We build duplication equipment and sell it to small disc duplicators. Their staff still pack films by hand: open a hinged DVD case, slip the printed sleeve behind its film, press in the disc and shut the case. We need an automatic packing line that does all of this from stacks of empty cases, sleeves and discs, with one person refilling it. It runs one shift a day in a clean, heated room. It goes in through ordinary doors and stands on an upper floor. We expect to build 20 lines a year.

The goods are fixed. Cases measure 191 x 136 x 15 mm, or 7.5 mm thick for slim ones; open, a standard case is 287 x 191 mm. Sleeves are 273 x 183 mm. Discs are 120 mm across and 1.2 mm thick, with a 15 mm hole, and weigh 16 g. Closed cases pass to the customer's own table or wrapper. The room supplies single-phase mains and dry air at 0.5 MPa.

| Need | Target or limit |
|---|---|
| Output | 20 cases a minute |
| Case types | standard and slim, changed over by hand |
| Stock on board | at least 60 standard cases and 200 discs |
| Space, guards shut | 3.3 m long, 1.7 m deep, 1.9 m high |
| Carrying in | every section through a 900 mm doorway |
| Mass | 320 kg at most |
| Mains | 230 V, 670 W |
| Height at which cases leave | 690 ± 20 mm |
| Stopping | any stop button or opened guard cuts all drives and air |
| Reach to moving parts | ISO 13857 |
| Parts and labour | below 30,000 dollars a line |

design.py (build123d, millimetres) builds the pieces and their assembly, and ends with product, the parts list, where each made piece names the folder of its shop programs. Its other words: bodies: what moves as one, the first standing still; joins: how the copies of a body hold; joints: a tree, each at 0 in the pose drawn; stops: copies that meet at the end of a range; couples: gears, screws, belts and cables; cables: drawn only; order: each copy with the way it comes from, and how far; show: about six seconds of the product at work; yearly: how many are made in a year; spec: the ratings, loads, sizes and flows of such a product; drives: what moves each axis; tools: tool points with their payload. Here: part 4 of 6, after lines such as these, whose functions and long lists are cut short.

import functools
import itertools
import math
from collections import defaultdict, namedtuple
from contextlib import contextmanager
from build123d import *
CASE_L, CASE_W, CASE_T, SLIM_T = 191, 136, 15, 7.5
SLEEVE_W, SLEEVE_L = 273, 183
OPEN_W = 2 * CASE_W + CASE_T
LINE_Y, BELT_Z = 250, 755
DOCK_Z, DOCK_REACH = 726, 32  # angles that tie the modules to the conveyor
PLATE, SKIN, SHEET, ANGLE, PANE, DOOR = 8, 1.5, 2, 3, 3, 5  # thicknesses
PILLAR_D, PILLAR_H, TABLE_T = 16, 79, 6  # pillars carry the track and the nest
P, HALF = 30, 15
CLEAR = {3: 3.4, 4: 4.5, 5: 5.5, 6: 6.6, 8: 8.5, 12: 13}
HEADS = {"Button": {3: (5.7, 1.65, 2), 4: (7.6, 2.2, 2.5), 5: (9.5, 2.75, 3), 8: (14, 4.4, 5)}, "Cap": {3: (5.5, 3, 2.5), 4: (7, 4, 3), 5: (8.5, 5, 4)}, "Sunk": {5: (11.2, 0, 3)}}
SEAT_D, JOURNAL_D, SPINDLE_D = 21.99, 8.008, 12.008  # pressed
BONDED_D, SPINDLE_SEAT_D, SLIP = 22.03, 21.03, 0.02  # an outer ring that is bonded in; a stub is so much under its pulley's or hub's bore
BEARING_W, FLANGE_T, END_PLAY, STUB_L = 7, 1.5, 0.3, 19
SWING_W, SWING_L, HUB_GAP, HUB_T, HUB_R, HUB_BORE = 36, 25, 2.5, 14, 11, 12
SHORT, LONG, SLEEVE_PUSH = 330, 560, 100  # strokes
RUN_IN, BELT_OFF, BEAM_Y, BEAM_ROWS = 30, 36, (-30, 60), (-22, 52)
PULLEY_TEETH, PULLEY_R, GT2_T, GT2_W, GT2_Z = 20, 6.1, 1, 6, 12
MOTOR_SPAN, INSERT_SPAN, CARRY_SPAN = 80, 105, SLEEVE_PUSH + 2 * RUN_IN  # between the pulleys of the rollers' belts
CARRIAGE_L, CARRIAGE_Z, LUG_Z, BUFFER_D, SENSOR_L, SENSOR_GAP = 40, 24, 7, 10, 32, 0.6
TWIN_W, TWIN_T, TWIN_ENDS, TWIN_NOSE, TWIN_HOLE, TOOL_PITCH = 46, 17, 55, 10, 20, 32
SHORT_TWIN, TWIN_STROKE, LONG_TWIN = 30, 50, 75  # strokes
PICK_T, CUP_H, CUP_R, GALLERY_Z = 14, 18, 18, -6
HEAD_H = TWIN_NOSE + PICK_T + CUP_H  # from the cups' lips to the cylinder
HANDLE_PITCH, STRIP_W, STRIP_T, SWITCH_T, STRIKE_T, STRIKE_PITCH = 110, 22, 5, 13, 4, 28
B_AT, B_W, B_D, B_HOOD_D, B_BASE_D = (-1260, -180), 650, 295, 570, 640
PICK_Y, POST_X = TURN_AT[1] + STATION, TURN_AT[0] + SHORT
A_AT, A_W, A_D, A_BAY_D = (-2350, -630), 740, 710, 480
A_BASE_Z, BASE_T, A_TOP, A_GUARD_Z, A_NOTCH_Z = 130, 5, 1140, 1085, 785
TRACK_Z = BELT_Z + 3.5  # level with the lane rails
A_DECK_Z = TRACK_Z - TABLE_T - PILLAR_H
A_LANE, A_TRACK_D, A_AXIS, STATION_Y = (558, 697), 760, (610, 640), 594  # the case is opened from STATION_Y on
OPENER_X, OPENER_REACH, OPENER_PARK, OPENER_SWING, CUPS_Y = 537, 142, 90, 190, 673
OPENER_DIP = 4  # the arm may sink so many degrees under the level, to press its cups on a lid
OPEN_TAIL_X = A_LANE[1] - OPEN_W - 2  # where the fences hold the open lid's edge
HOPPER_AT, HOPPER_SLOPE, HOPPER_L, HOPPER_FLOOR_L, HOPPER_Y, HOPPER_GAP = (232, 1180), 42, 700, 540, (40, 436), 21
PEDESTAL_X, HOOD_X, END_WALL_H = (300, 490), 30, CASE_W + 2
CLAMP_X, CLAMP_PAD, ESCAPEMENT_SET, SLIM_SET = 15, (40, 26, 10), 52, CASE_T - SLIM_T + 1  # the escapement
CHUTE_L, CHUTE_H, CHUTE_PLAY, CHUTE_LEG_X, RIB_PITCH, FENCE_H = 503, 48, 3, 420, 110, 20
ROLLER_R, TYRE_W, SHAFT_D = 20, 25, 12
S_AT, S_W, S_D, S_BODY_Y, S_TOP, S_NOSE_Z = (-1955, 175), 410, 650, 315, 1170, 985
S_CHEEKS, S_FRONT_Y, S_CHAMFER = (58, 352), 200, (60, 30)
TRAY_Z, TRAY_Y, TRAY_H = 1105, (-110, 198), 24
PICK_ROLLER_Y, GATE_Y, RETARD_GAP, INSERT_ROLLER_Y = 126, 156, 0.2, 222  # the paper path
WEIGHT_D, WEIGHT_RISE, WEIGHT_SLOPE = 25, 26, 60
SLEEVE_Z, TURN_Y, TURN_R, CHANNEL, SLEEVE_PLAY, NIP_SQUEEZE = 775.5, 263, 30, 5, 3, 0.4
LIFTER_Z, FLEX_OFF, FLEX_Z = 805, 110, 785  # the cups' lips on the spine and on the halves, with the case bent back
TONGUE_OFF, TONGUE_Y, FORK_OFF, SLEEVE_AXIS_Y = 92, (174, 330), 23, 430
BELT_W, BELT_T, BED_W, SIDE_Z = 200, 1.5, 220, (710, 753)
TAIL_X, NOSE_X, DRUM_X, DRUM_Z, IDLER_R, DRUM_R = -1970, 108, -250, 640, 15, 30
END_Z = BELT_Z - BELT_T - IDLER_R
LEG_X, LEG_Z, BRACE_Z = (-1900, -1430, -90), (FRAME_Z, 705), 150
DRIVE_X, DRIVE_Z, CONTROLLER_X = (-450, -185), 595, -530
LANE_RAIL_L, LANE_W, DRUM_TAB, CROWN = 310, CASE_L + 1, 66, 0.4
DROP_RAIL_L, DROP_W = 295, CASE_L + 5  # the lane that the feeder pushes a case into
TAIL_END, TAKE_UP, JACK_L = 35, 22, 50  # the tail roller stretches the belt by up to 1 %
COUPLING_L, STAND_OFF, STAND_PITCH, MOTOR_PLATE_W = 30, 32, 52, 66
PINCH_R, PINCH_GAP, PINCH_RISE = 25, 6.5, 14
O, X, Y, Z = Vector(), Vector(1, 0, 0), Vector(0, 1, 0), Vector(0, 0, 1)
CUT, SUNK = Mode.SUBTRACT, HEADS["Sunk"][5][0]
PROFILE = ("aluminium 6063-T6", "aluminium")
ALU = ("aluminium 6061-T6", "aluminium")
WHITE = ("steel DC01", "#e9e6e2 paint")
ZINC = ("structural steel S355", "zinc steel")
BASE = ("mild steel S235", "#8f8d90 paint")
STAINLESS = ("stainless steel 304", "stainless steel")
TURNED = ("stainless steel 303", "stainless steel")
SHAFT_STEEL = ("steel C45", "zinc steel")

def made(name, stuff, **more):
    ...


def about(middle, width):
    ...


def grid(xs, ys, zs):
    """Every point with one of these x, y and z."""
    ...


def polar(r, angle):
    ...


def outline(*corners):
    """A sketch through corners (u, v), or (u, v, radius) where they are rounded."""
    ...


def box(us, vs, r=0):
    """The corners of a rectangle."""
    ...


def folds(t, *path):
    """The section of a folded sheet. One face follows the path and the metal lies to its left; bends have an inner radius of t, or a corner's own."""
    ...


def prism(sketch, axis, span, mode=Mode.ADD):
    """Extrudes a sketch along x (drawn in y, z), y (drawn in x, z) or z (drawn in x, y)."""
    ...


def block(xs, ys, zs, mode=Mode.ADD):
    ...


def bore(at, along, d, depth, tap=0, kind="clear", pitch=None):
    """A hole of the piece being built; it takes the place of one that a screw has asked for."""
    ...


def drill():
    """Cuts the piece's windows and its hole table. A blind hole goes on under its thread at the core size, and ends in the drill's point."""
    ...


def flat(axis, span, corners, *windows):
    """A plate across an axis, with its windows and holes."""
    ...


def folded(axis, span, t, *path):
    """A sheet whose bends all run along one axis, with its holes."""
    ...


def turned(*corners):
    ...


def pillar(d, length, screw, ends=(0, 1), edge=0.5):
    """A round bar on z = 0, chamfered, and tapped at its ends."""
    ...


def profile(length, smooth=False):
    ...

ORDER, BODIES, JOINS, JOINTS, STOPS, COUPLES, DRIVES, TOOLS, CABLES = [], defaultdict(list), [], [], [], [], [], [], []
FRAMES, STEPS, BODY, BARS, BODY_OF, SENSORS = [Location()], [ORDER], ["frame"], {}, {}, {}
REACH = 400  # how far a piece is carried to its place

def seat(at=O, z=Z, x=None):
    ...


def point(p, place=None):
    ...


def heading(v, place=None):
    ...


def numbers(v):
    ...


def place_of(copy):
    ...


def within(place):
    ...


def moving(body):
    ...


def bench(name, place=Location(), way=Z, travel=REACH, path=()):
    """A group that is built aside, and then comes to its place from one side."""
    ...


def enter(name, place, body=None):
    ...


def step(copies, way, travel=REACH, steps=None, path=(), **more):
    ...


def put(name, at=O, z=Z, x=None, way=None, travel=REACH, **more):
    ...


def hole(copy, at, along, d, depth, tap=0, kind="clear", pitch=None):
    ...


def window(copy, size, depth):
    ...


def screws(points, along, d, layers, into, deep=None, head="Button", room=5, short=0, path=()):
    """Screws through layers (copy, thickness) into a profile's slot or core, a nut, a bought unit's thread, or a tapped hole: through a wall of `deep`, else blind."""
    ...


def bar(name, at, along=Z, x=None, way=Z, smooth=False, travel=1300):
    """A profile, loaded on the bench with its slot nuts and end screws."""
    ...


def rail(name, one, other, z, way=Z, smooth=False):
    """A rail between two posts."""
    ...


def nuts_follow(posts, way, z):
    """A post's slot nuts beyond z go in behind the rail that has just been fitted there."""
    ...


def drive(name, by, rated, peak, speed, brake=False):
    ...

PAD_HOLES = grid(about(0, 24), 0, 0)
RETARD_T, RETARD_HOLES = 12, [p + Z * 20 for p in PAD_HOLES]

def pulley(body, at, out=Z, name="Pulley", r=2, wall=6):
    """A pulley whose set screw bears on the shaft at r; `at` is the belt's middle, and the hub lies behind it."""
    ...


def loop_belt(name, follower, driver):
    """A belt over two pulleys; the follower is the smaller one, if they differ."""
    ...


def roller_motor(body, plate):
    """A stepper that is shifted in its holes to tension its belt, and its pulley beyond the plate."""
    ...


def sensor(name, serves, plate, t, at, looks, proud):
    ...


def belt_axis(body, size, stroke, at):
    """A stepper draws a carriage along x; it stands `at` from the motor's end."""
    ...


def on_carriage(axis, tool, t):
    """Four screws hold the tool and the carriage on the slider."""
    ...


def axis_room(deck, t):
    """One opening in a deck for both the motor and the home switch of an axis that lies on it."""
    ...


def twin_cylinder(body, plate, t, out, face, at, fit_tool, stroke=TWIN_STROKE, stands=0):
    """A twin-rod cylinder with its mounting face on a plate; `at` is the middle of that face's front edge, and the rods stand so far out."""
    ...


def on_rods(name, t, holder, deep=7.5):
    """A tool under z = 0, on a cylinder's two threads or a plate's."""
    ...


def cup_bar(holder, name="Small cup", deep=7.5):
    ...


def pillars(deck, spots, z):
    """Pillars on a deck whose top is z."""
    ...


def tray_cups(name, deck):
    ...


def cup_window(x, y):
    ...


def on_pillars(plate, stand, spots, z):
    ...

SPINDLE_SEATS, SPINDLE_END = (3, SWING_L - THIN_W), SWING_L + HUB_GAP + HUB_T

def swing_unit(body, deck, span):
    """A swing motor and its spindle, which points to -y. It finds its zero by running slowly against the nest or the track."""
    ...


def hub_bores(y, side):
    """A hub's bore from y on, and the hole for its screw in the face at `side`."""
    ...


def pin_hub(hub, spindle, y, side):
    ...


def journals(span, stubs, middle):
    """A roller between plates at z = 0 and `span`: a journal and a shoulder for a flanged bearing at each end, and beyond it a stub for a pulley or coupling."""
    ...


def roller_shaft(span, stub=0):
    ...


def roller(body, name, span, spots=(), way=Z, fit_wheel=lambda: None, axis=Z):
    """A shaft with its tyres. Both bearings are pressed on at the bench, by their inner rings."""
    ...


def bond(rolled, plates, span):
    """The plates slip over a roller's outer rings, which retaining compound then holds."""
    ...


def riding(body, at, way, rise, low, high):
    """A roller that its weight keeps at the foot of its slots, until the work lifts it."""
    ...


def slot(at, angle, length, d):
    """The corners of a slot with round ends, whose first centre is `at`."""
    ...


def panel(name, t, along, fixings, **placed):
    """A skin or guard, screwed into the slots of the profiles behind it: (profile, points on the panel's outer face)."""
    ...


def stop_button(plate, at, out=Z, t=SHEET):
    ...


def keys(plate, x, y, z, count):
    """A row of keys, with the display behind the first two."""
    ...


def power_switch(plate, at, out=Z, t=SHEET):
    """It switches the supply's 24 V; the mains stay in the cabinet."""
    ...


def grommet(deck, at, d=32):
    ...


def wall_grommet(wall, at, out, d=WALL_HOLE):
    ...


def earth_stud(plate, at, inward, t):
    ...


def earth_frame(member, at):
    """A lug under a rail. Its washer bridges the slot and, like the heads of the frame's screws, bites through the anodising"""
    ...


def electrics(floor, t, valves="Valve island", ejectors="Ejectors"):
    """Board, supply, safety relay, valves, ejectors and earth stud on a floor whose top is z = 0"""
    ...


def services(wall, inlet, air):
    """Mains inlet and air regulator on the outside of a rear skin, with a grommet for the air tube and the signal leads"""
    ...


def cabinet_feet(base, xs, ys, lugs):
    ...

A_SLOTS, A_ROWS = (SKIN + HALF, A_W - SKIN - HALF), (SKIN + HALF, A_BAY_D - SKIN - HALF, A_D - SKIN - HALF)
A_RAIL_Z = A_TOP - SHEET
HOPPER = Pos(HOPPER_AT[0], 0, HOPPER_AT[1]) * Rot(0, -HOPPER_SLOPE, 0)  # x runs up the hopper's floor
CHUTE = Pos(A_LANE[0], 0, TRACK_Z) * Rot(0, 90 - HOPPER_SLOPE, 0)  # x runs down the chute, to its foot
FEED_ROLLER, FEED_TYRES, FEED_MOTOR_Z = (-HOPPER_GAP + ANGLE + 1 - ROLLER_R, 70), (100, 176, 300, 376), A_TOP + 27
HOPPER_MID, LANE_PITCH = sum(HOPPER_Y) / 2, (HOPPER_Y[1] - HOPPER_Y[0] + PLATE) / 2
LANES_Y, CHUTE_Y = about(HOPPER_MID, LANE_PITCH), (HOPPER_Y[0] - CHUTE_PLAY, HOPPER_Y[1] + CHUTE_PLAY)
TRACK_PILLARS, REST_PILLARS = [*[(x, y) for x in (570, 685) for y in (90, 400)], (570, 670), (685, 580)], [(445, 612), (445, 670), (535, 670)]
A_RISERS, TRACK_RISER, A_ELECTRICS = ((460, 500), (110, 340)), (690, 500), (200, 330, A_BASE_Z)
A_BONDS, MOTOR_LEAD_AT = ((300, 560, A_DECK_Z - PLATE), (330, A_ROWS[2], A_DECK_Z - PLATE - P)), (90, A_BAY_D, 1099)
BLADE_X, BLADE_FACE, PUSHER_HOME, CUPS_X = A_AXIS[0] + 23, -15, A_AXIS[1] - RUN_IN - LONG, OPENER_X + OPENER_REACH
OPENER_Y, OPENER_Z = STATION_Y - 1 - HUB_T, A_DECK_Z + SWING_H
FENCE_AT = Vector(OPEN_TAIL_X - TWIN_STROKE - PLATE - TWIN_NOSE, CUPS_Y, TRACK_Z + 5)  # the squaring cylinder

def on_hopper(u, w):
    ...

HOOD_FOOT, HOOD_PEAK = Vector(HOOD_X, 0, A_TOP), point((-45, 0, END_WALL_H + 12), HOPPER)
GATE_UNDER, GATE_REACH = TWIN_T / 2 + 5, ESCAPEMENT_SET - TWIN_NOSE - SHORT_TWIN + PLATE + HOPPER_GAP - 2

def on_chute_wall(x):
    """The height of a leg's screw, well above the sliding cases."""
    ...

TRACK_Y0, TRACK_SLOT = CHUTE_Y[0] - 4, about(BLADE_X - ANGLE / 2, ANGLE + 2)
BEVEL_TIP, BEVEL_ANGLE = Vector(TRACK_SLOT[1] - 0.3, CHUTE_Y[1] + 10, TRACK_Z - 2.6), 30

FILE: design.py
@made("Track", ALU)
def make_track():
    """The pusher's blade rises through its slot, whose far edge is bevelled so that a landing case's nose rides over it; the cups that hold the tray rise through its window"""
    (x0, x1), y0, (s0, s1), end = (A_LANE[0], A_LANE[1] + 9), TRACK_Y0, TRACK_SLOT, STATION_Y + 5
    corners = [(x0, y0, 2), (s0, y0, 2), (s0, end, 2), (s1, end, 2), (s1, y0, 2), (x1, y0, 2), (x1, A_TRACK_D, 2), (x0, A_TRACK_D, 2)]
    (x, y, z), deep = BEVEL_TIP, TRACK_Z - BEVEL_TIP.Z
    wide = deep / math.tan(math.radians(BEVEL_ANGLE))
    with BuildPart() as track:
        prism(outline(*corners), "z", (TRACK_Z - TABLE_T, TRACK_Z))
        prism(outline(*cup_window(CUPS_X, CUPS_Y)), "z", (TRACK_Z - TABLE_T, TRACK_Z), CUT)
        prism(outline((x, z), (x + wide, TRACK_Z), (x, TRACK_Z)), "y", (y0, y), CUT)
        with Locations(seat(BEVEL_TIP, x=-X)):
            Cone(0, wide, deep, align=(Align.CENTER, Align.CENTER, Align.MIN), mode=CUT)
        drill()
    return track.part


@made("Track fence", ALU)
def make_track_fence():
    """It reaches on over the conveyor's rail."""
    y0, z, end = TRACK_Y0, TRACK_Z, LINE_Y - DROP_W / 2 - A_AT[1]
    return flat("x", (A_LANE[1], A_LANE[1] + PLATE), [(y0, z), (A_TRACK_D, z), (end, z + 1), (end, z + FENCE_H, 2), (y0, z + FENCE_H, 2)])


@made("Track guide", STAINLESS)
def make_track_guide():
    """It keeps the cases off the opener's motor and hub"""
    return flat("x", (A_LANE[0] - SHEET, A_LANE[0]), box((CHUTE_Y[1] + 2, STATION_Y - 2), (TRACK_Z - TABLE_T - 1, TRACK_Z + CASE_T - 2), 1))

@made("Lid rest", ALU)
def make_lid_rest():
    """The opener's arm and cups sink past its edges."""
    return flat("z", (TRACK_Z - TABLE_T, TRACK_Z), box((OPEN_TAIL_X + 20, A_LANE[0] - 1), (STATION_Y + 1, A_TRACK_D), 2), box((465, 520), (620, 740), 10))


@made("Fence stand", ALU)
def make_fence_stand():
    x, y, z = FENCE_AT
    return flat("y", (y - PLATE, y), box((x - TWIN_STROKE - TWIN_ENDS + 8, x - 5), (A_DECK_Z, z + TWIN_W / 2), 2))


@made("Squaring fence", ALU)
def make_squaring_fence():
    """It sets the open case back against the track's fence, and guides the lid's edge while the next case pushes it on to the belt"""
    wide, (y0, y1) = TWIN_W / 2 - 1, (y - FENCE_AT.Y - TWIN_T / 2 for y in (STATION_Y + 2, A_TRACK_D - 1))
    half = [(10, y0, 2), (10, -30, 5), (wide, -12, 3), (wide, 12, 3), (10, 30, 5), (10, y1, 2)]
    return flat("z", (-PLATE, 0), [*[(u, -v, r) for u, v, r in half], *[(-u, -v, r) for u, v, r in half[::-1]]])


@made("Pusher blade", ZINC)
def make_pusher_blade():
    foot, (y0, y1), back = A_DECK_Z + PLATE + CARRIAGE_Z, about(0, CARRIAGE_L), BLADE_FACE - 14
    with BuildPart() as blade:
        prism(folds(ANGLE, (A_AXIS[0] - 20, foot), (BLADE_X, foot), (BLADE_X, foot + 20)), "y", (y0, y1))
        prism(outline((y0, foot + 20), (y1, foot + 20), (y1, foot + 26, 2), (BLADE_FACE, TRACK_Z - 10, 3), (BLADE_FACE, TRACK_Z + 13, 2), (back, TRACK_Z + 13, 2), (back, foot + 30, 4)), "x", (BLADE_X - ANGLE, BLADE_X))
        drill()
    return blade.part


OPENER_H = CASE_T / 2 + CUP_H + PICK_T  # from the axis to the top of the cup bar


@made("Opener hub", ALU)
def make_opener_hub():
    hub_bores(OPENER_Y, X)
    return flat("y", (OPENER_Y, OPENER_Y + HUB_T), [(-HUB_R, -HUB_R, 5), (HUB_R, -HUB_R, 5), (HUB_R, 14, 8), (32, 24, 3), (32, OPENER_H), (-HUB_R, OPENER_H)])


@made("Opener arm", ALU)
def make_opener_arm():
    """It runs out in front of the case, and then along the latches."""
    (y0, y1), x, end = (OPENER_Y, OPENER_Y + HUB_T), OPENER_REACH, CUPS_Y + 10
    corners = [(-HUB_R, y0, 2), (34, y0, 10), (60, y0 - 14, 10), (x + 13, y0 - 14, 20), (x + 13, end - 40, 10), (x + 23, end - 20, 3), (x + 23, end, 3), (x - 23, end, 3), (x - 23, end - 20, 3), (x - 13, end - 40, 10), (x - 13, y1, 8), (-HUB_R, y1, 2)]
    return flat("z", (OPENER_H, OPENER_H + TABLE_T), corners)


def escapement(body, fit_tool, stands=0):
    bracket = put("Hopper bracket", way=-Z, travel=30)
    twin_cylinder(body, bracket, ANGLE, Z, -X, Z * -ESCAPEMENT_SET, fit_tool, SHORT_TWIN, stands)
    return bracket


BRACKET_SCREWS = grid((16, 38), 0, -ANGLE)


def gate_with_stops(rods):
    """Two screws' heads stop the first cases' feet in line with the wall strip, and draw back with the gate; for slim cases they go in the holes nearer the floor"""
    gate, behind_tip = on_rods("Hopper gate", ANGLE, rods), HOPPER_GAP - ANGLE - 2 + HEADS["Cap"][4][0] / 2
    screws(grid(about(0, LANE_PITCH), GATE_UNDER - ANGLE, behind_tip - GATE_REACH), Y, 4, [(gate, ANGLE)], "nut", head="Cap")
    for p in grid(about(0, LANE_PITCH), GATE_UNDER - ANGLE, behind_tip - GATE_REACH - SLIM_SET):
        hole(gate, p, Y, CLEAR[4], ANGLE)


def clamp_bar(rods):
    bar_ = on_rods("Clamp bar", PLATE, rods)
    for x in about(0, LANE_PITCH):
        screws([p + X * x for p in PAD_HOLES], -Z, 4, [(bar_, PLATE)], put("Clamp pad", (x, 0, -PLATE), -Z, travel=20), 6)


def fit_feed_roller():
    """Clamp, open the gate, turn the roller until both sensors in the track see a case, shut the gate, let go: one case falls from each lane"""
    (y0, y1), (u, w) = HOPPER_Y, FEED_ROLLER
    with within(HOPPER):
        wall = put("End wall")
        screws(grid(-HOPPER_GAP - PLATE, (y0 + 40, HOPPER_MID, y1 - 40), END_WALL_H - 16), X, 3, [(wall, PLATE)], put("Wall strip", way=X, travel=20), ANGLE, short=0.5)
        with within(seat((-HOPPER_GAP - PLATE, HOPPER_MID, TWIN_T + 1.5), X, Z)):
            with bench("gate", way=-Z, travel=60):
                bracket = escapement("hopper gate", gate_with_stops, SHORT_TWIN)
            screws(BRACKET_SCREWS, Z, 4, [(bracket, ANGLE)], wall, PLATE, short=0.5)
        with within(seat((u, y1, w), -Y, -X)):
            rolled = roller("hopper roller", "Feed shaft", y1 - y0, [y1 - y for y in FEED_TYRES], X, lambda: pulley("hopper roller", Z * GT2_Z, -Z, "Feed pulley", SHAFT_D / 2, 5))
    x, z = on_hopper(u, w)
    with bench("hopper motor", way=Y, travel=60):
        rear = put("Hopper motor cheek", Y * y1)
        with within(seat((x - math.sqrt(MOTOR_SPAN ** 2 - (z - FEED_MOTOR_Z) ** 2), y1 + PLATE, FEED_MOTOR_Z), -Y, X)):
            motor, wheel = roller_motor("hopper roller", rear)
    loop_belt("Feed belt", wheel, rolled.wheel)
    drive("hopper roller", motor, 0.7, 1.1, 750)
    front = put("Hopper bearing cheek", Y * (y0 - PLATE), way=-Y)
    bond(rolled, (rear, front), y1 - y0)
    with within(HOPPER):
        for cheek, y, way in ((front, y0 - PLATE, Y), (rear, y1 + PLATE, -Y)):
            screws(grid(-HOPPER_GAP - PLATE / 2, y, (25, END_WALL_H - 20)), way, 4, [(cheek, PLATE)], wall)
    up = (HOOD_PEAK - HOOD_FOOT).normalized()
    with within(Plane(HOOD_FOOT, x_dir=up, z_dir=up.cross(Y)).location):
        cover = put("Roller cover")
        for cheek, y in ((front, y0 - PLATE / 2), (rear, y1 + PLATE / 2)):
            screws(grid((40, 115), y, SKIN), -Z, 3, [(cover, SKIN)], cheek)
    return wall, front, rear


def fit_hopper():
    top = put("Feeder top")
    y0, y1 = HOPPER_Y
    with bench("hopper roller unit", way=heading(X, HOPPER)):
        wall, *hood = fit_feed_roller()
    for cheek, y in zip(hood, (y0 - PLATE / 2, y1 + PLATE / 2)):
        screws(grid((50, 190), y, A_RAIL_Z), Z, 4, [(top, SHEET)], cheek)
    cheeks = [put("Pedestal cheek", Y * y) for y in (y0 + SHEET, y1 - SHEET - PLATE)]
    middles = (y0 + SHEET + PLATE / 2, y1 - SHEET - PLATE / 2)
    cover = put("Pedestal cover", way=X)
    for cheek, y in zip(cheeks, middles):
        screws(grid((PEDESTAL_X[0] + 20, PEDESTAL_X[1] - 25), y, A_RAIL_Z), Z, 4, [(top, SHEET)], cheek)
        screws(grid(PEDESTAL_X[1] + SKIN, y, (A_TOP + 35, A_TOP + 200)), -X, 3, [(cover, SKIN)], cheek)
    with within(HOPPER):
        with bench("hopper"):
            floor, divider = put("Hopper floor"), put("Hopper divider")
            screws(grid((HOPPER_FLOOR_L - 150, HOPPER_FLOOR_L - 30), HOPPER_MID, -SHEET), Z, 4, [(floor, SHEET)], divider)
            with within(Pos(CLAMP_X + TWIN_T / 2, HOPPER_MID, -SHEET)):
                with bench("clamp", way=-Z, travel=60):
                    bracket = escapement("hopper clamp", clamp_bar)
                screws(BRACKET_SCREWS, Z, 4, [(bracket, ANGLE), (floor, SHEET)], divider)
        for cheek, y, way in zip(cheeks, (y0 - SHEET, y1 + SHEET), (Y, -Y)):
            side = put("Hopper wall", Y * min(y, y1), way=-way)
            screws(grid((120, 310), y, -16), way, 4, [(side, SHEET), (floor, SHEET)], cheek, PLATE)
            screws(grid((420, HOPPER_FLOOR_L - 20), y, -16), way, 4, [(side, SHEET), (floor, SHEET)], "nut")
        screws(grid(-HOPPER_GAP - PLATE / 2, (y0 + 20, *about(HOPPER_MID, 120), y1 - 20), END_WALL_H + PLATE), -Z, 4, [(put("Stack bar", travel=30), PLATE)], wall)
    power_switch(top, (522, 50, A_TOP))
    keys(top, 562, 50, A_TOP, 3)
    stop_button(top, (692, 50, A_TOP))
    return top


def fit_opener(deck):
    with within(Pos(OPENER_X, OPENER_Y + HUB_T - SPINDLE_END, OPENER_Z) * Rot(0, 0, 180)):
        spindle = swing_unit("lid opener", deck, (OPENER_PARK - OPENER_SWING, OPENER_PARK + OPENER_DIP))
    with moving("lid opener"), within(Pos(OPENER_X, 0, OPENER_Z) * Rot(0, -OPENER_PARK, 0)):
        with bench("opener", way=Y, travel=40):
            hub, arm = put("Opener hub"), put("Opener arm")
            screws(grid((0, 22), OPENER_Y + HUB_T / 2, OPENER_H + TABLE_T), -Z, 4, [(arm, TABLE_T)], hub)
            with within(Pos(OPENER_REACH, CUPS_Y, OPENER_H)):
                cup_bar(arm, "Large cup", TABLE_T)
        pin_hub(hub, spindle, OPENER_Y, X)
    with within(Pos(CUPS_X, CUPS_Y, A_DECK_Z)):
        tray_cups("tray cups", deck)
    with bench("squaring unit", travel=100):
        stand = put("Fence stand")
        twin_cylinder("squaring fence", stand, PLATE, X, Y, FENCE_AT, lambda rods: on_rods("Squaring fence", PLATE, rods))
    screws(grid((FENCE_AT.X - 85, FENCE_AT.X - 17), FENCE_AT.Y - PLATE / 2, A_DECK_Z - PLATE), Z, 4, [(deck, PLATE)], stand)


def fit_chute(deck):
    legs = [seat((CHUTE_LEG_X, y + out * (SKIN + ANGLE), 0), x=X * -out) for y, out in zip(CHUTE_Y, (-1, 1))]
    with bench("chute", path=(Z * 20, X * -60, Z * REACH)):
        with within(CHUTE):
            chute, divider = put("Case chute"), put("Chute divider")
            screws(grid((30 - CHUTE_L, -CHUTE_L / 2, -60), HOPPER_MID, -SKIN), Z, 3, [(chute, SKIN)], divider)
            for y in (y for middle in LANES_Y for y in about(middle, RIB_PITCH)):
                screws(grid((20 - CHUTE_L, 100 - CHUTE_L), y, -SKIN), Z, 3, [(chute, SKIN)], put("Chute rib", Y * y, travel=60))
        for place, y, out in zip(legs, CHUTE_Y, (-Y, Y)):
            with within(place):
                leg = put("Chute leg", way=-Y, travel=60)
            screws([(x, y, on_chute_wall(x)) for x in about(CHUTE_LEG_X, 50)], out, 4, [(chute, SKIN), (leg, ANGLE)], "nut")
    for k, place in enumerate(legs, 1):
        with within(place):
            screws(grid(about(0, 44), 22, A_DECK_Z + ANGLE), -Z, 5, [(f"Chute leg-{k}", ANGLE)], deck, PLATE)


def fit_feeder_deck():
    deck = put("Feeder deck")
    for spot in A_RISERS:
        grommet(deck, (*spot, A_DECK_Z))
    grommet(deck, (*TRACK_RISER, A_DECK_Z), 17)
    earth_stud(deck, A_BONDS[0], -Z, PLATE)
    with bench("pusher axis", Plane((*A_AXIS, A_DECK_Z + PLATE), x_dir=-Y, z_dir=Z).location):
        axis = belt_axis("case pusher", "Long", LONG, LONG)
        axis_room(deck, PLATE)
    screws(grid([A_AXIS[0] + x for x in BEAM_ROWS], (120, 350, 560), A_DECK_Z + PLATE), -Z, 5, [(axis[0], PLATE)], deck, PLATE)
    with moving("case pusher"):
        blade = put("Pusher blade", Y * PUSHER_HOME)
        on_carriage(axis, blade, ANGLE)
    TOOLS.append({"on": blade, "at": numbers(point((BLADE_X, PUSHER_HOME + BLADE_FACE, TRACK_Z + 7))), "payload_kg": 0.3})
    stand, rests = pillars(deck, TRACK_PILLARS, A_DECK_Z), pillars(deck, REST_PILLARS, A_DECK_Z)
    fit_opener(deck)
    on_pillars(put("Lid rest", travel=20), rests, REST_PILLARS, TRACK_Z)
    with bench("track", path=(X * 0.8, Z * 40, X * 200)):
        track, fence = put("Track"), put("Track fence")
        screws(grid(A_LANE[1] + PLATE / 2, (55, 280, 510, 745), TRACK_Z - TABLE_T), Z, 4, [(track, TABLE_T)], fence)
        screws(grid(A_LANE[0] - SHEET, (CHUTE_Y[1] + 20, 540), TRACK_Z - TABLE_T / 2), X, 3, [(put("Track guide", way=-X, travel=20), SHEET)], track)
        for serves, x, y in (("front lane", CUPS_X, LANES_Y[0]), ("rear lane", CUPS_X, LANES_Y[1]), ("station", 595, 700)):
            sensor("Case sensor", serves, track, TABLE_T, (x, y, TRACK_Z), Z, -0.5)
    on_pillars(track, stand, TRACK_PILLARS, TRACK_Z)
    fit_chute(deck)
    screws(grid(A_LANE[1] + PLATE / 2, (80, HOPPER_MID, 400), TRACK_Z + FENCE_H + SKIN), -Z, 3, [(put("Landing cover"), SKIN)], fence)
    return deck


def fit_feeder():
    base = put("Feeder base")
    cabinet_feet(base, (60, A_W - 60), (68, A_D - 90), (X - Y, -Y))
    with within(Pos(A_ELECTRICS)):
        electrics(base, BASE_T)
    fronts, mids, rears = [[bar("Feeder rear post" if y == A_ROWS[2] else "Feeder post", (x, y, A_BASE_Z)) for x in A_SLOTS] for y in A_ROWS]
    for posts, y in zip((fronts, mids, rears), A_ROWS):
        for post, x in zip(posts, A_SLOTS):
            screws([(x, y, A_BASE_Z - BASE_T)], Z, 8, [(base, BASE_T)], post)
    bearers = [rail("Feeder long rail", *pair, A_DECK_Z - PLATE - HALF) for pair in (fronts, rears)]
    nuts_follow(rears[1:], Z, A_DECK_Z)
    earth_frame(bearers[1], A_BONDS[1])
    with bench("feeder deck", travel=900):
        deck = fit_feeder_deck()
    for member, y in zip(bearers, A_ROWS[::2]):
        screws(grid((60, 370, 690), y, A_DECK_Z), -Z, 5, [(deck, PLATE)], member)
    sills, bars, heads = [[rail("Feeder guard rail", *pair, z) for pair in zip(mids, rears)] for z in (A_NOTCH_Z - HALF, 935, A_GUARD_Z - HALF)]
    brow = rail("Feeder long rail", *rears, A_GUARD_Z - HALF)
    tops = [rail("Feeder long rail", *pair, A_RAIL_Z - HALF) for pair in (fronts, mids)]
    flanks = [rail("Feeder side rail", *pair, A_RAIL_Z - HALF) for pair in zip(fronts, mids)]
    with bench("hopper deck"):
        top = fit_hopper()
    for member, y in zip(tops, A_ROWS):
        screws(grid((50, A_W / 2, A_W - 50), y, A_TOP), -Z, 5, [(top, SHEET)], member)
    with bench("feeder back", way=Y):
        back = put("Feeder back")
        services(back, (130, A_D, 260), (560, A_D, 330))
    for post, x in zip(rears, A_SLOTS):
        screws(grid(x, A_D, (A_BASE_Z + 30, A_DECK_Z - 70)), -Y, 5, [(back, SKIN)], post)
    face = A_D - SKIN + PANE
    panel("Feeder rear guard", PANE, -Y, [(rears[0], grid(A_SLOTS[0], face, (A_DECK_Z + 30, 1000))), (rears[1], grid(A_SLOTS[1], face, (A_NOTCH_Z + 30, 1000))), (brow, grid(A_W / 2, face, A_GUARD_Z - HALF))])
    bulkhead = panel("Feeder bulkhead", SKIN, -Y, [(tops[1], grid((60, A_W - 60), A_BAY_D, A_RAIL_Z - HALF))])
    wall_grommet(bulkhead, MOTOR_LEAD_AT, Y, 10)
    with bench("feeder lid", path=(Z * 10, Y * REACH)):
        lid = put("Feeder lid")
        screws(grid(about(A_W / 2, HANDLE_PITCH), A_BAY_D + 60, A_GUARD_Z), Z, 5, [(lid, PANE)], put("Handle", (A_W / 2, A_BAY_D + 60, A_GUARD_Z + PANE)), 10)
    for member, x in zip(heads, A_SLOTS):
        screws(grid(x, (A_BAY_D + 30, A_D - 55), A_GUARD_Z + PANE), -Z, 5, [(lid, PANE)], member)
    for k, way in enumerate((X, -X)):
        x, inner = k * A_W, A_SLOTS[k] - way.X * HALF
        fixings = [(fronts[k], grid(x, A_ROWS[0], (170, 600, 1070))), (mids[k], grid(x, A_ROWS[1], (300, 1020))), (rears[k], grid(x, A_ROWS[2], (170, 720)))]
        panel("Feeder side", SKIN, way, fixings, at=X * min(x, inner))
        face = inner - way.X * PANE
        panel("Feeder guard", PANE, way, [(bars[k], grid(face, (A_BAY_D + 30, A_D - 55), 935))], at=X * min(face, inner))
    with bench("feeder front", way=-Y):
        front = put("Feeder front")
        for x in about(A_W / 2, 405):
            with within(seat((x, 0, 888), -Y)):
                window(front, (68.4, 32.2), SKIN)
                JOINS.append([put("Pull", travel=30), front, "snap"])
    for post, x in zip(fronts, A_SLOTS):
        screws(grid(x, 0, (150, 432, 715)), Y, 5, [(front, SKIN)], post)
    screws(grid((50, A_W / 2, A_W - 50), 0, A_RAIL_Z - HALF), Y, 5, [(front, SKIN)], tops[0])
    return rears[1]


# ---------------------------------------------------------------- Sleeve inserter

S_SLOTS, S_ROWS = (SKIN + HALF, S_W - SKIN - HALF), (S_BODY_Y + SKIN + HALF, S_D - SKIN - HALF)
S_RAIL_Z, S_LINE_Y, S_MID, S_SPAN = S_TOP - SKIN, LINE_Y - S_AT[1], S_W / 2, S_CHEEKS[1] - S_CHEEKS[0]
S_RISERS, S_LOOM, S_ELECTRICS, S_STAY = ((110, 560), (300, 560)), (300, 440), (40, 340, A_BASE_Z), (100, 1030)
S_BONDS = ((205, 585, A_DECK_Z - PLATE), (160, S_ROWS[1], A_DECK_Z - PLATE - P))
PICK_TYRES, NIP_TYRES = (S_SPAN / 2 - 85, S_SPAN / 2, S_SPAN / 2 + 85), about(S_SPAN / 2, 120)
SLEEVE_X, SLEEVE_LANE, SENSOR_X = about(S_MID, S_SPAN - 1), about(S_MID, SLEEVE_W + SLEEVE_PLAY), S_MID - 32

# The rollers' axes (y, z). No nip is further from the next than 175, so that a sleeve of 183 is always driven
NIP = ROLLER_R - NIP_SQUEEZE / 2
PICK_AT, INSERT_AT = Vector(PICK_ROLLER_Y, TRAY_Z + 0.5 - ROLLER_R), Vector(INSERT_ROLLER_Y, SLEEVE_Z + NIP)
LOWER_AT = Vector(TURN_Y - NIP, INSERT_AT.Y + math.sqrt(INSERT_SPAN ** 2 - (TURN_Y - NIP - INSERT_ROLLER_Y) ** 2))
UPPER_AT = LOWER_AT + Y * CARRY_SPAN
PICK_MOTOR_AT, CARRY_MOTOR_AT = PICK_AT + Vector(polar(MOTOR_SPAN, -50)), UPPER_AT + X * MOTOR_SPAN
WEIGHT_AT, WEIGHT_WAY = Vector(PICK_ROLLER_Y, TRAY_Z + 0.5 + WEIGHT_D / 2), Vector(polar(1, WEIGHT_SLOPE))
BAR_W, BARS_Z, CHANNEL_Z, FENCE_SCREWS = 30, (850, 1000), TRAY_Z - 1, (-75, -25, 60, 95)
TONGUE_Z, SHELF_Y = SLEEVE_Z + 25, TONGUE_Y[1] + PLATE + TWIN_NOSE  # the tongues' cylinder


@made("Inserter post", PROFILE)
def make_inserter_post():
    return profile(S_RAIL_Z - A_BASE_Z)


@made("Inserter rail", PROFILE)
def make_inserter_rail():
    return profile(S_SLOTS[1] - S_SLOTS[0] - P)


@made("Inserter side rail", PROFILE)
def make_inserter_side_rail():
    return profile(S_ROWS[1] - S_ROWS[0] - P)


@made("Inserter base", BASE)
def make_inserter_base():
    """It reaches forward almost to the conveyor, so that the feet stand beneath the overhanging head"""
    return flat("z", (A_BASE_Z - BASE_T, A_BASE_Z), box((SKIN, S_W - SKIN), (S_FRONT_Y, S_D - SKIN), 3))


@made("Inserter deck", ALU)
def make_inserter_deck():
    return flat("z", (A_DECK_Z - PLATE, A_DECK_Z), box((P + 3, S_W - P - 3), (S_FRONT_Y, S_D - SKIN - 1), 3))


@made("Inserter side", WHITE)
def make_inserter_side():
    (dy, dz), step_z = S_CHAMFER, A_DECK_Z - 12
    corners = [(S_BODY_Y, A_BASE_Z), (S_D, A_BASE_Z), (S_D, S_TOP, 2), (dy, S_TOP, 3), (0, S_TOP - dz, 3), (0, S_NOSE_Z + 35, 3), (55, S_NOSE_Z, 3), (S_FRONT_Y, S_NOSE_Z, 3), (S_FRONT_Y, step_z, 3), (S_BODY_Y, step_z, 3)]
    return flat("x", (0, SKIN), corners)


@made("Inserter head cover", WHITE)
def make_inserter_head_cover():
    dy, dz = S_CHAMFER
    with BuildPart() as cover:
        prism(folds(SKIN, (S_D, S_TOP), (dy, S_TOP), (0, S_TOP - dz), (0, S_NOSE_Z + 35)), "x", (SKIN, S_W - SKIN))
        block((S_CHEEKS[0] - 1, S_CHEEKS[1] + 1), (0, SKIN), (TRAY_Z - 5, TRAY_Z + TRAY_H + 3), CUT)
        drill()
    return cover.part


@made("Inserter front", WHITE)
def make_inserter_front():
    return flat("y", (S_BODY_Y, S_BODY_Y + SKIN), box((2, S_W - 2), (A_BASE_Z, A_DECK_Z - PLATE - 1), 2))


@made("Inserter back", WHITE)
def make_inserter_back():
    return flat("y", (S_D - SKIN, S_D), box((2, S_W - 2), (A_BASE_Z, S_RAIL_Z - 0.5), 2))


def inserter_cheek():
    top, back, (y, z) = S_RAIL_Z - P - 3, 520, tuple(WEIGHT_AT + WEIGHT_WAY * WEIGHT_RISE)[:2]
    hump = [(y + 40, top, 10), (y + 20, z + 14, 10), (y - 20, z + 14, 10), (y - 40, top, 10)]
    corners = [(S_FRONT_Y, A_DECK_Z), (back, A_DECK_Z), (back, top, 40), *hump, (SKIN, top, 10), (SKIN, S_NOSE_Z + 40, 3), (55, S_NOSE_Z + 5, 3), (S_FRONT_Y, S_NOSE_Z + 5, 10)]
    return flat("x", (0, PLATE), corners, box((TURN_Y + 50, back - 40), (TONGUE_Z + 25, UPPER_AT.Y - 45), 25), slot(WEIGHT_AT, WEIGHT_SLOPE, WEIGHT_RISE, 8.4))


@made("Inserter motor cheek", ALU)
def make_inserter_motor_cheek():
    return inserter_cheek()


@made("Inserter bearing cheek", ALU)
def make_inserter_bearing_cheek():
    return inserter_cheek()


@made("Sleeve shaft", TURNED)
def make_sleeve_shaft():
    return roller_shaft(S_SPAN, STUB_L)


@made("Stack weight", TURNED)
def make_stack_weight():
    """It presses the stack on to the pick roller with 10 N, and rides up its slots as a stack is pushed under it"""
    r, end, body = WEIGHT_D / 2, S_SPAN / 2 + PLATE, S_SPAN / 2 - SHEET - 4
    half = [(0, end), (3.5, end), (4, end - 0.5), (4, S_SPAN / 2 - 0.3), (6, S_SPAN / 2 - 0.3), (6, body), (r - 1, body), (r, body - 1)]
    return turned(*half, *[(u, -z) for u, z in half[::-1]])


@made("Sleeve tray", STAINLESS)
def make_sleeve_tray():
    """The pick roller's tyres stand through its floor, 30 behind the stack's front edge."""
    (x0, x1), floor = S_CHEEKS, TRAY_Z - SHEET
    with BuildPart() as tray:
        prism(folds(SHEET, (x0, TRAY_Z + TRAY_H), (x0, floor), (x1, floor), (x1, TRAY_Z + TRAY_H)), "y", TRAY_Y)
        for x in PICK_TYRES:
            block(about(x0 + x, TYRE_W + 4), about(PICK_ROLLER_Y, 26), (floor, TRAY_Z), CUT)
        block(S_CHEEKS, (PICK_ROLLER_Y - 10, GATE_Y - 12), (TRAY_Z + 5.5, TRAY_Z + TRAY_H), CUT)  # for the weight's ends
        drill()
    return tray.part


@made("Tray fence", ("aluminium 6061-T6", "black paint"))
def make_tray_fence():
    y0, y1, top = TRAY_Y[0] + 15, PICK_ROLLER_Y - WEIGHT_D / 2 - 3, TRAY_Z + TRAY_H
    return flat("x", (0, 5), [(y0, TRAY_Z, 3), (y1, TRAY_Z, 1), (y1, top, 3), (-5, top, 2), (-5, top + 18, 3), (y0, top + 18, 3)])


@made("Sleeve gate", ALU)
def make_sleeve_gate():
    """It holds the stack back; the few sleeves that pass under it meet the retard pad's ramp, which is set on a feeler gauge to let one through"""
    (x0, x1), low = (S_CHEEKS[0] + SHEET, S_CHEEKS[1] - SHEET), TRAY_Z + 1.5
    return flat("y", (GATE_Y, GATE_Y + PLATE), [(x0, low + 2), (x0 + 2, low), (x1 - 2, low), (x1, low + 2), (x1, low + 36, 2), (x0, low + 36, 2)])


def channel_sheet(*path):
    """The nips' tyres stand through its windows."""
    with BuildPart() as sheet:
        prism(folds(SKIN, *path), "x", SLEEVE_X)
        for x, at in itertools.product(NIP_TYRES, (LOWER_AT, UPPER_AT)):
            block(about(S_CHEEKS[0] + x, TYRE_W + 4), about(TURN_Y, 2 * CHANNEL), about(at.Y, 27), CUT)
        drill()
    return sheet.part


@made("Sleeve chute", STAINLESS)
def make_sleeve_chute():
    """It turns the sleeve down, and then toward the last nip"""
    y, top, (end_y, end_z) = TURN_Y + CHANNEL / 2, CHANNEL_Z + CHANNEL, (INSERT_ROLLER_Y + 24, SLEEVE_Z + 8)
    return channel_sheet((TRAY_Y[1] + 1, top), (y, top, TURN_R + CHANNEL), (y, end_z + (y - end_y) * math.tan(math.radians(30)), TURN_R - 5), (end_y, end_z))


@made("Sleeve guide", STAINLESS)
def make_sleeve_guide():
    """The channel's inner wall"""
    y = TURN_Y - CHANNEL / 2
    return channel_sheet((y, BARS_Z[0] - BAR_W), (y, CHANNEL_Z, TURN_R - SKIN), (TRAY_Y[1] + 1, CHANNEL_Z))


@made("Side strip", STAINLESS)
def make_side_strip():
    """It spaces the channel's walls, and guides one edge of the sleeve; the lane lies at +x"""
    wide, (low, high) = SLEEVE_LANE[0] - SLEEVE_X[0], about(0, BARS_Z[1] - BARS_Z[0] + 2 * BAR_W)
    return flat("y", about(0, CHANNEL), [(0, low), (wide - 5, low), (wide, low + 20), (wide, high - 20), (wide - 5, high), (0, high)])


@made("Chute bar", ALU)
def make_chute_bar():
    return flat("z", (0, PLATE), box(S_CHEEKS, about(0, BAR_W)))


@made("Lifter hanger", ALU)
def make_lifter_hanger():
    """Its lifters draw the spine up further than tray and lid, which bends the case back until the film hangs slack"""
    (x0, x1), z = S_CHEEKS, S_NOSE_Z + 15

    def leg(off, lips):
        a, b = about(S_MID + off, TWIN_W)
        return (a, z, 10), (a, lips + HEAD_H + 5, 4), (b, lips + HEAD_H + 5, 4), (b, z, 10)
    return flat("y", (S_LINE_Y + TWIN_T / 2, S_LINE_Y + TWIN_T / 2 + PLATE), [(x0, z), *leg(-FLEX_OFF, FLEX_Z), *leg(0, LIFTER_Z), *leg(FLEX_OFF, FLEX_Z), (x1, z), (x1, z + 40), (x0, z + 40)])


@made("Tongue shelf", ALU)
def make_tongue_shelf():
    return flat("z", (TONGUE_Z - TWIN_T / 2 - PLATE, TONGUE_Z - TWIN_T / 2), box(S_CHEEKS, (SHELF_Y + 8, SHELF_Y + TWIN_STROKE + TWIN_ENDS - 8)), *[box(about(S_MID + off, 80), about(SHELF_Y + 52, 50), 10) for off in (-85, 85)])


TONGUE_DROP, TONGUE_W = TONGUE_Z - SLEEVE_Z + 0.2, (SLEEVE_W + 2) / 2 - TONGUE_OFF
TONGUE_SCREWS = about(0, 28)


@made("Tongue bar", ALU)
def make_tongue_bar():
    """It bridges the sleeve pusher's fork."""
    end, top = TONGUE_OFF + TONGUE_W, TWIN_T / 2
    half = [(end, top, 3), (end, -TONGUE_DROP), (TONGUE_OFF, -TONGUE_DROP), (TONGUE_OFF - 15, -top, 10)]
    return flat("z", (-PLATE, 0), [*half, *[(-u, *rest) for u, *rest in half[::-1]]])


@made("Film tongue", STAINLESS)
def make_film_tongue():
    """Its point enters between the case and the slack film, and its slanted edge presses the film down out to the weld; the sleeve slides in on top of it"""
    edge, length = TONGUE_W / 2, TONGUE_Y[1] - TONGUE_Y[0] + PLATE / 2
    return flat("z", about(0, SKIN), [(-edge, 6, 2), (edge, 6, 2), (edge, 35 - length, 10), (8 - edge, -length, 5), (-edge, -length, 3)])


def tongues(rods):
    bar_ = on_rods("Tongue bar", PLATE, rods)
    for side in (1, -1):
        x = side * (TONGUE_OFF + TONGUE_W / 2)
        tongue = put("Film tongue", (x, -TONGUE_DROP - SKIN / 2, -PLATE / 2), Y * -side, X * side, -Y, 20)
        screws(grid([x + off for off in TONGUE_SCREWS], -TONGUE_DROP - SKIN, -PLATE / 2), Y, 3, [(tongue, SKIN)], bar_)


FORK_FOOT = A_DECK_Z + PLATE + CARRIAGE_Z


@made("Fork block", ALU)
def make_fork_block():
    return flat("z", (FORK_FOOT, FORK_FOOT + PLATE), box(about(0, 2 * FORK_OFF), about(0, CARRIAGE_L + 4), 1))


@made("Sleeve fork", STAINLESS)
def make_sleeve_fork():
    """Its notch takes the sleeve's tail from the last nip, and pushes it home to 4 inside the case's edge"""
    home = S_LINE_Y + SLEEVE_L / 2 - (SLEEVE_AXIS_Y - RUN_IN - SLEEVE_PUSH)
    (y0, y1), (low, high) = about(0, CARRIAGE_L + 4), about(SLEEVE_Z, 11)
    return flat("x", (0, ANGLE), [(y1, FORK_FOOT, 2), (y1, FORK_FOOT + 15, 10), (y0 + 10, high, 8), (home - 7, high), (home, SLEEVE_Z, 0.5), (home - 7, low), (y0 - 15, low, 15), (y0, FORK_FOOT + 30, 15), (y0, FORK_FOOT, 2)])


@made("Tray support", ALU)
def make_tray_support():
    """It is screwed behind the cover's front, under the tray."""
    return flat("y", (SKIN, SKIN + PLATE), box((S_CHEEKS[0] + 20, S_CHEEKS[1] - 20), (TRAY_Z - 58, TRAY_Z - SHEET), 3))


@made("Skin stay", ALU)
def make_skin_stay():
    return pillar(PILLAR_D, S_CHEEKS[0] - PLATE - SKIN, 5)


def across(at, x=S_CHEEKS[0], way=X):
    """A place on a cheek, from a point (y, z)."""
    return seat((x, at.X, at.Y), way, -Y)


def fit_channel():
    """Guide, side strips and chute are screwed to two bars, with the heads outside the sleeve's way."""
    guide, bars = put("Sleeve guide"), []
    strips = [put("Side strip", (x, TURN_Y, sum(BARS_Z) / 2), x=way, way=Y, travel=20) for x, way in zip(SLEEVE_X, (X, -X))]
    chute = put("Sleeve chute", path=(Y * 60, Z * 60))
    for z in BARS_Z:
        with within(seat((0, TURN_Y + CHANNEL / 2 + SKIN, z), Y)):
            bars.append(put("Chute bar", travel=20))
            for strip, x in zip(strips, about(S_MID, (S_SPAN - 1 + SLEEVE_W + SLEEVE_PLAY) / 2)):
                screws([(x, 0, -CHANNEL - 2 * SKIN)], Z, 3, [(guide, SKIN), (strip, CHANNEL), (chute, SKIN)], bars[-1], PLATE)
            if z == BARS_Z[0]:
                sleeve_sensor("sleeve tail", bars[-1], ((chute, 0, SKIN), (guide, SKIN + CHANNEL, SKIN)))
    return bars


def sleeve_sensor(serves, bar_, sheets):
    """It looks from a bar's face through holes in the sheets (copy, how far off, thickness)."""
    sensor("Case sensor", serves, bar_, PLATE, (SENSOR_X, 7, 0), -Z, 0)
    for sheet, off, t in sheets:
        hole(sheet, (SENSOR_X, 7, -off), -Z, 9, t)


def fit_rollers():
    """Each nip has a driven roller and one that its tyres turn."""
    rolled = {}
    for body, at, side in (("sleeve upper", UPPER_AT, X), ("sleeve lower", LOWER_AT, X), ("sleeve insert", INSERT_AT, -Y)):
        for name, spot, way in ((body + " roller", at, Y), (body + " pinch", at + side * 2 * NIP, Y if side.Y else -Y)):
            with within(across(spot)):
                rolled[name] = roller(name, "Sleeve shaft", S_SPAN, NIP_TYRES, X * way.Y)
        COUPLES.append({"follows": body + " pinch", "drive": body + " roller", "between": [rolled[body + part].tyres[0] for part in (" pinch", " roller")], "friction": True})
    return rolled

def fit_paper_path():
    x0, x1 = S_CHEEKS
    with bench("sleeve channel"):
        bars = fit_channel()
    rolled = fit_rollers()
    with bench("sleeve tray", way=-Y, travel=100):
        tray = put("Sleeve tray")
        with bench("gate with its pad", travel=40):
            gate = put("Sleeve gate")
            with within(Pos(S_MID, GATE_Y + PLATE, TRAY_Z + RETARD_GAP)):
                put("Retard pad", way=Y, travel=20)
                screws([p + Y * RETARD_T for p in RETARD_HOLES], -Y, 4, [(None, RETARD_T)], gate, PLATE)
        with within(seat((0, GATE_Y + PLATE + BAR_W / 2, TRAY_Z - SHEET), -Z, -X) * Pos(-S_W, 0, 0)):
            bars.append(put("Chute bar", travel=20))  # it backs the floor under the pad
            sleeve_sensor("sleeve head", bars[-1], ((tray, 0, SHEET),))
        with within(across(PICK_AT)):
            rolled["sleeve pick roller"] = roller("sleeve pick roller", "Sleeve shaft", S_SPAN, PICK_TYRES, Y)
        with moving("stack weight"):
            weight = put("Stack weight", (S_MID, WEIGHT_AT.X, WEIGHT_AT.Y), X, way=Z, travel=40)
    with bench("motor cheek", way=-X, travel=80):
        left, motors = put("Inserter motor cheek", X * (x0 - PLATE)), {}
        for body, at in (("sleeve pick roller", PICK_MOTOR_AT), ("sleeve insert roller", CARRY_MOTOR_AT)):
            with within(across(at, x0, -X)):
                motors[body] = roller_motor(body, left)
    with bench("lifters", way=-Z):
        hanger = put("Lifter hanger")
        for body, off, lips, stroke in (("lid lifter", -FLEX_OFF, FLEX_Z, SHORT_TWIN), ("spine lifter", 0, LIFTER_Z, TWIN_STROKE), ("tray lifter", FLEX_OFF, FLEX_Z, SHORT_TWIN)):
            twin_cylinder(body, hanger, PLATE, -Z, -Y, (S_MID + off, S_LINE_Y + TWIN_T / 2, lips + HEAD_H), cup_bar, stroke)
    with bench("tongues", way=Y, travel=200):
        shelf = put("Tongue shelf")
        twin_cylinder("film tongues", shelf, PLATE, -Y, Z, (S_MID, SHELF_Y, TONGUE_Z - TWIN_T / 2), tongues)
    right = put("Inserter bearing cheek", X * x1, way=X)
    for one in rolled.values():
        bond(one, (left, right), S_SPAN)
    riding("stack weight", (S_MID, WEIGHT_AT.X, WEIGHT_AT.Y), Vector(0, WEIGHT_WAY.X, WEIGHT_WAY.Y), WEIGHT_RISE, (weight, rolled["sleeve pick roller"].tyres[1]), (weight, left))
    stays = []
    for cheek, x, way in ((left, x0 - PLATE, X), (right, x1 + PLATE, -X)):
        screws(grid(x, GATE_Y + PLATE / 2, (TRAY_Z + 9, TRAY_Z + 19)), way, 4, [(cheek, PLATE), (tray, SHEET)], gate)
        for member in bars:
            own = FRAMES[-1].inverse() * place_of(member)
            screws([(x, *tuple(point(p, own))[1:]) for p in grid(0, about(0, 18), PLATE / 2)], way, 3, [(cheek, PLATE)], member)
        screws(grid(x, S_LINE_Y + TWIN_T / 2 + PLATE / 2, (S_NOSE_Z + 23, S_NOSE_Z + 47)), way, 4, [(cheek, PLATE)], hanger)
        screws(grid(x, (SHELF_Y + 20, SHELF_Y + 85), TONGUE_Z - TWIN_T / 2 - PLATE / 2), way, 4, [(cheek, PLATE)], shelf)
        stays.append(put("Skin stay", (x, *S_STAY), -way))
        screws([(x + way.X * PLATE, *S_STAY)], -way, 5, [(cheek, PLATE)], stays[-1], 9, path=(way * 21, Y * 45, Z * -REACH))

    def wheel(body, out=-1):
        with within(FRAMES[-1].inverse() * rolled[body].place):
            return pulley(body, Z * (S_SPAN / 2 + out * (S_SPAN / 2 + PLATE + GT2_Z) - END_PLAY * (out > 0)), Z * out, "Roller pulley", (8 - SLIP) / 2, 4)
    loop_belt("Motor belt", motors["sleeve pick roller"][1], wheel("sleeve pick roller"))
    loop_belt("Insert belt", wheel("sleeve lower roller"), wheel("sleeve insert roller"))
    loop_belt("Sleeve belt", wheel("sleeve upper roller", 1), wheel("sleeve lower roller", 1))
    loop_belt("Motor belt", motors["sleeve insert roller"][1], wheel("sleeve upper roller"))
    for body, (motor, _) in motors.items():
        drive(body, motor, 0.35, 0.55, 1500)
    return (left, right), stays, tray


def fit_sleeve_pusher(deck):
    with bench("sleeve pusher axis", Plane((S_MID, SLEEVE_AXIS_Y, A_DECK_Z + PLATE), x_dir=-Y, z_dir=Z).location):
        axis = belt_axis("sleeve pusher", "Sleeve", SLEEVE_PUSH, 0)
        axis_room(deck, PLATE)
    screws(grid([S_MID + x for x in BEAM_ROWS], (SLEEVE_AXIS_Y - 150, SLEEVE_AXIS_Y - 60), A_DECK_Z + PLATE), -Z, 5, [(axis[0], PLATE)], deck, PLATE)
    with moving("sleeve pusher"), within(Pos(S_MID, SLEEVE_AXIS_Y - RUN_IN, 0)):
        with bench("fork", travel=100):
            base = put("Fork block")
            for x, face, way in ((-FORK_OFF - ANGLE, -FORK_OFF - ANGLE, X), (FORK_OFF, FORK_OFF + ANGLE, -X)):
                fork = put("Sleeve fork", X * x, way=-way, travel=20)
                screws(grid(face, about(0, 32), FORK_FOOT + PLATE / 2), way, 3, [(fork, ANGLE)], base)
        on_carriage(axis, base, PLATE)
        TOOLS.append({"on": fork, "at": numbers(point((FORK_OFF, -130, SLEEVE_Z))), "payload_kg": 0.01})


def fit_inserter():
    base = put("Inserter base")
    cabinet_feet(base, (60, S_W - 60), (S_FRONT_Y + 40, S_D - 28), (Y, -Y))
    with within(Pos(S_ELECTRICS)):
        electrics(base, BASE_T)
    fronts, rears = [[bar("Inserter post", (x, y, A_BASE_Z)) for x in S_SLOTS] for y in S_ROWS]
    for posts, y in zip((fronts, rears), S_ROWS):
        for post, x in zip(posts, S_SLOTS):
            screws([(x, y, A_BASE_Z - BASE_T)], Z, 8, [(base, BASE_T)], post)
    bearers = [rail("Inserter rail", *pair, A_DECK_Z - PLATE - HALF) for pair in (fronts, rears)]
    earth_frame(bearers[1], S_BONDS[1])
    middles = (S_CHEEKS[0] - PLATE / 2, S_CHEEKS[1] + PLATE / 2)
    with bench("inserter deck", travel=900):
        deck = put("Inserter deck")
        for spot in S_RISERS:
            grommet(deck, (*spot, A_DECK_Z))
        earth_stud(deck, S_BONDS[0], -Z, PLATE)
        fit_sleeve_pusher(deck)
        with bench("paper path", path=(Z * 0.2, Y * -300)):
            cheeks, stays, tray = fit_paper_path()
        for cheek, x in zip(cheeks, middles):
            screws(grid(x, (S_FRONT_Y + 20, 380, 500), A_DECK_Z - PLATE), Z, 4, [(deck, PLATE)], cheek, head="Cap")
    for member, y in zip(bearers, S_ROWS):
        screws(grid((100, S_W - 100), y, A_DECK_Z), -Z, 5, [(deck, PLATE)], member)
    tops = [rail("Inserter rail", *pair, S_RAIL_Z - HALF) for pair in (fronts, rears)]
    for pair in zip(fronts, rears):
        rail("Inserter side rail", *pair, S_RAIL_Z - HALF)
    with bench("inserter head cover", path=(Z * 1, Y * -700)):
        cover = put("Inserter head cover")
        stop_button(cover, (S_W - 27, 0, TRAY_Z + 8), -Y, SKIN)
        power_switch(cover, (S_W - 27, 0, TRAY_Z - 60), -Y, SKIN)
    for member, y in zip(tops, S_ROWS):
        screws(grid((60, S_W - 60), y, S_TOP), -Z, 5, [(cover, SKIN)], member)
    for cheek, x in zip(cheeks, middles):
        screws(grid(x, 0, S_NOSE_Z + 85), Y, 4, [(cover, SKIN)], cheek)
    support = put("Tray support", way=-Z, travel=100)
    screws(grid((200, 255), 0, TRAY_Z - 32), Y, 5, [(cover, SKIN)], support, PLATE)
    hole(cover, (95, 0, TRAY_Z - 47), Y, CLEAR[5], SKIN)
    hole(support, (95, SKIN, TRAY_Z - 47), Y, 5, PLATE, PLATE, "tapped")
    put("Knob", (95, 0, TRAY_Z - 47), -Y, travel=30)
    for cheek, x, at, way in zip(cheeks, S_CHEEKS, (SLEEVE_LANE[0] - 5, SLEEVE_LANE[1]), (X, -X)):
        fence, spots = put("Tray fence", X * at, way=-Y), grid(x, FENCE_SCREWS, TRAY_Z + 14)
        step([enter("Spacer washer", seat(p + way * SHEET, way)) for p in spots], -Y, 300)
        screws(spots[:2], way, 4, [(tray, SHEET), (None, SHEET)], fence, 5)
        screws([p - way * PLATE for p in spots[2:]], way, 4, [(cheek, PLATE), (tray, SHEET), (None, SHEET)], fence, 5)
    front = panel("Inserter front", SKIN, Y, [(post, grid(x, S_BODY_Y, (170, 600))) for post, x in zip(fronts, S_SLOTS)], travel=30)
    wall_grommet(front, (S_LOOM[0], S_BODY_Y, S_LOOM[1]), -Y)
    with bench("inserter back", way=Y):
        back = put("Inserter back")
        services(back, (110, S_D, 420), (300, S_D, 440))
    for post, x in zip(rears, S_SLOTS):
        screws(grid(x, S_D, (170, 600, 1100)), -Y, 5, [(back, SKIN)], post)
    for k, way in enumerate((X, -X)):
        x = k * S_W
        side = panel("Inserter side", SKIN, way, [(posts[k], grid(x, y, (200, 1080))) for posts, y in zip((fronts, rears), S_ROWS)], at=X * (k * (S_W - SKIN)))
        screws([(x, *S_STAY)], way, 5, [(side, SKIN)], stays[k], 9)
    hole(side, (S_W, SIDE_Y[1] + DOCK_REACH - S_AT[1], DOCK_Z), -X, 11, SKIN)  # the docking screw goes in here
    return cheeks[1]


# ---------------------------------------------------------------- Conveyor

BED_Y = about(LINE_Y, BED_W)
SIDE_Y = (BED_Y[0] - PLATE, BED_Y[1] + PLATE)
IDLER_L, TAB_Z, GUIDE_BRACKETS, EAR_Z = BED_W - 8, 640, (-45, 35), BELT_Z + 6
LANE_RAILS = (("Drop rail", -1785, -Y), ("Drop rail", -1785, Y), ("Lane rail", -805, -Y), ("Lane rail", -890, Y))  # at the sleeve inserter and in the disc module
TAIL_FENCE_X, PINCH_Z, FEEDER_DOCK_Z = A_AT[0] + OPEN_TAIL_X - 1, BELT_Z + PINCH_GAP + PINCH_R, DOCK_Z - 10
BED_SCREWS = (-1930, -1500, -1080, -700, -480, -130, 75)
SLEEVE_STOP_X = S_AT[0] + S_W / 2 + OPEN_W / 2 + TWIN_W / 2 - 1
DISC_STOP_X = B_AT[0] + POST_X + CASE_W / 2 + TWIN_W / 2 - 1
EAR_X = {"sleeve stop": SLEEVE_STOP_X - 40, "disc stop": DISC_STOP_X - 90}


def conveyor_side(ear_x, controller):
    """Tabs hang from it for the legs, the drive and the speed controller; the tail roller is tensioned in its slot, and ears hold the case sensor and the pinch wheels."""
    (low, high), nose, end = SIDE_Z, NOSE_X + 12, TAIL_X - TAIL_END
    tab = lambda x, top, foot, z: [(x - top, low, 6), (x - foot, z, 6), (x + foot, z, 6), (x + top, low, 6)]
    tabs = [*tab(LEG_X[0], 35, 20, TAB_Z), *tab(LEG_X[1], 35, 20, TAB_Z), *tab(CONTROLLER_X, 60, 60, TAB_Z - 5) * controller, *tab(DRUM_X, DRUM_TAB, DRUM_TAB, DRIVE_Z + PLATE), *tab(LEG_X[2], 35, 20, TAB_Z)]
    x0, x1 = about(ear_x, 22)
    ears = [(nose, PINCH_Z + PINCH_RISE + 13, 8), (NOSE_X - 12, PINCH_Z + PINCH_RISE + 13, 8), (NOSE_X - 12, high, 4), (x1, high, 2), (x1, EAR_Z + 11, 5), (x0, EAR_Z + 11, 5), (x0, high, 2)]
    corners = [(end, low, 5), *tabs, (-10, low, 10), (20, END_Z - 13, 10), (nose, END_Z - 13, 8), *ears, (end, high, 5)]
    return flat("y", (0, PLATE), corners, slot((TAIL_X - TAKE_UP, END_Z), 0, TAKE_UP + 5, 6), slot((NOSE_X, PINCH_Z + 0.2), 90, PINCH_RISE - 0.4, 8.4))


@made("Conveyor front side", ALU)
def make_conveyor_front_side():
    return conveyor_side(EAR_X["sleeve stop"], True)


@made("Conveyor rear side", ALU)
def make_conveyor_rear_side():
    return conveyor_side(EAR_X["disc stop"], False)


@made("Conveyor bed", STAINLESS)
def make_conveyor_bed():
    (y0, y1), top = BED_Y, BELT_Z - BELT_T - 0.1
    return folded("x", (TAIL_X + IDLER_R + 10, NOSE_X - IDLER_R - 3), SHEET, (y1, top - 26), (y1, top), (y0, top), (y0, top - 26))


@made("Conveyor roller", ALU)
def make_conveyor_roller():
    """A tube with a seat for a 608 bearing at each end."""
    r, n, seat_r = IDLER_R, IDLER_L, SEAT_D / 2
    return turned((11.3, 0), (r - 0.5, 0), (r, 0.5), (r, n - 0.5), (r - 0.5, n), (11.3, n), (seat_r, n - 0.3), (seat_r, n - 7), (10, n - 7), (10, 7), (seat_r, 7), (seat_r, 0.3))


@made("Roller axle", TURNED)
def make_roller_axle():
    n, end, r = BED_W, (BED_W - IDLER_L) / 2 + 7, JOURNAL_D / 2
    for z, way in ((0, Z), (n, -Z)):
        bore(Z * z, way, 5, 13, 10, "blind")
    return turned((0, 0), (3.6, 0), (r, 0.4), (r, end), (5, end), (5, n - end), (r, n - end), (r, n - 0.4), (3.6, n), (0, n))


@made("Drive drum", SHAFT_STEEL)
def make_drive_drum():
    """It runs in two bearings, and its crown keeps the belt in the middle."""
    z, rim = (BED_W - BELT_W) / 2 - 1, DRUM_R - CROWN
    return journals(BED_W, (COUPLING_L / 2 + 3, 0), [(6, FLANGE_T), (6, z), (rim - 1, z), (rim, z + 1), (DRUM_R, z + 50)])


@made("Motor plate", ALU)
def make_motor_plate():
    return flat("z", (0, PLATE), box(about(0, MOTOR_PLATE_W), about(0, MOTOR_PLATE_W), 7))


@made("Motor spacer", ALU)
def make_motor_spacer():
    return pillar(SHAFT_D, STAND_OFF, 4, ())
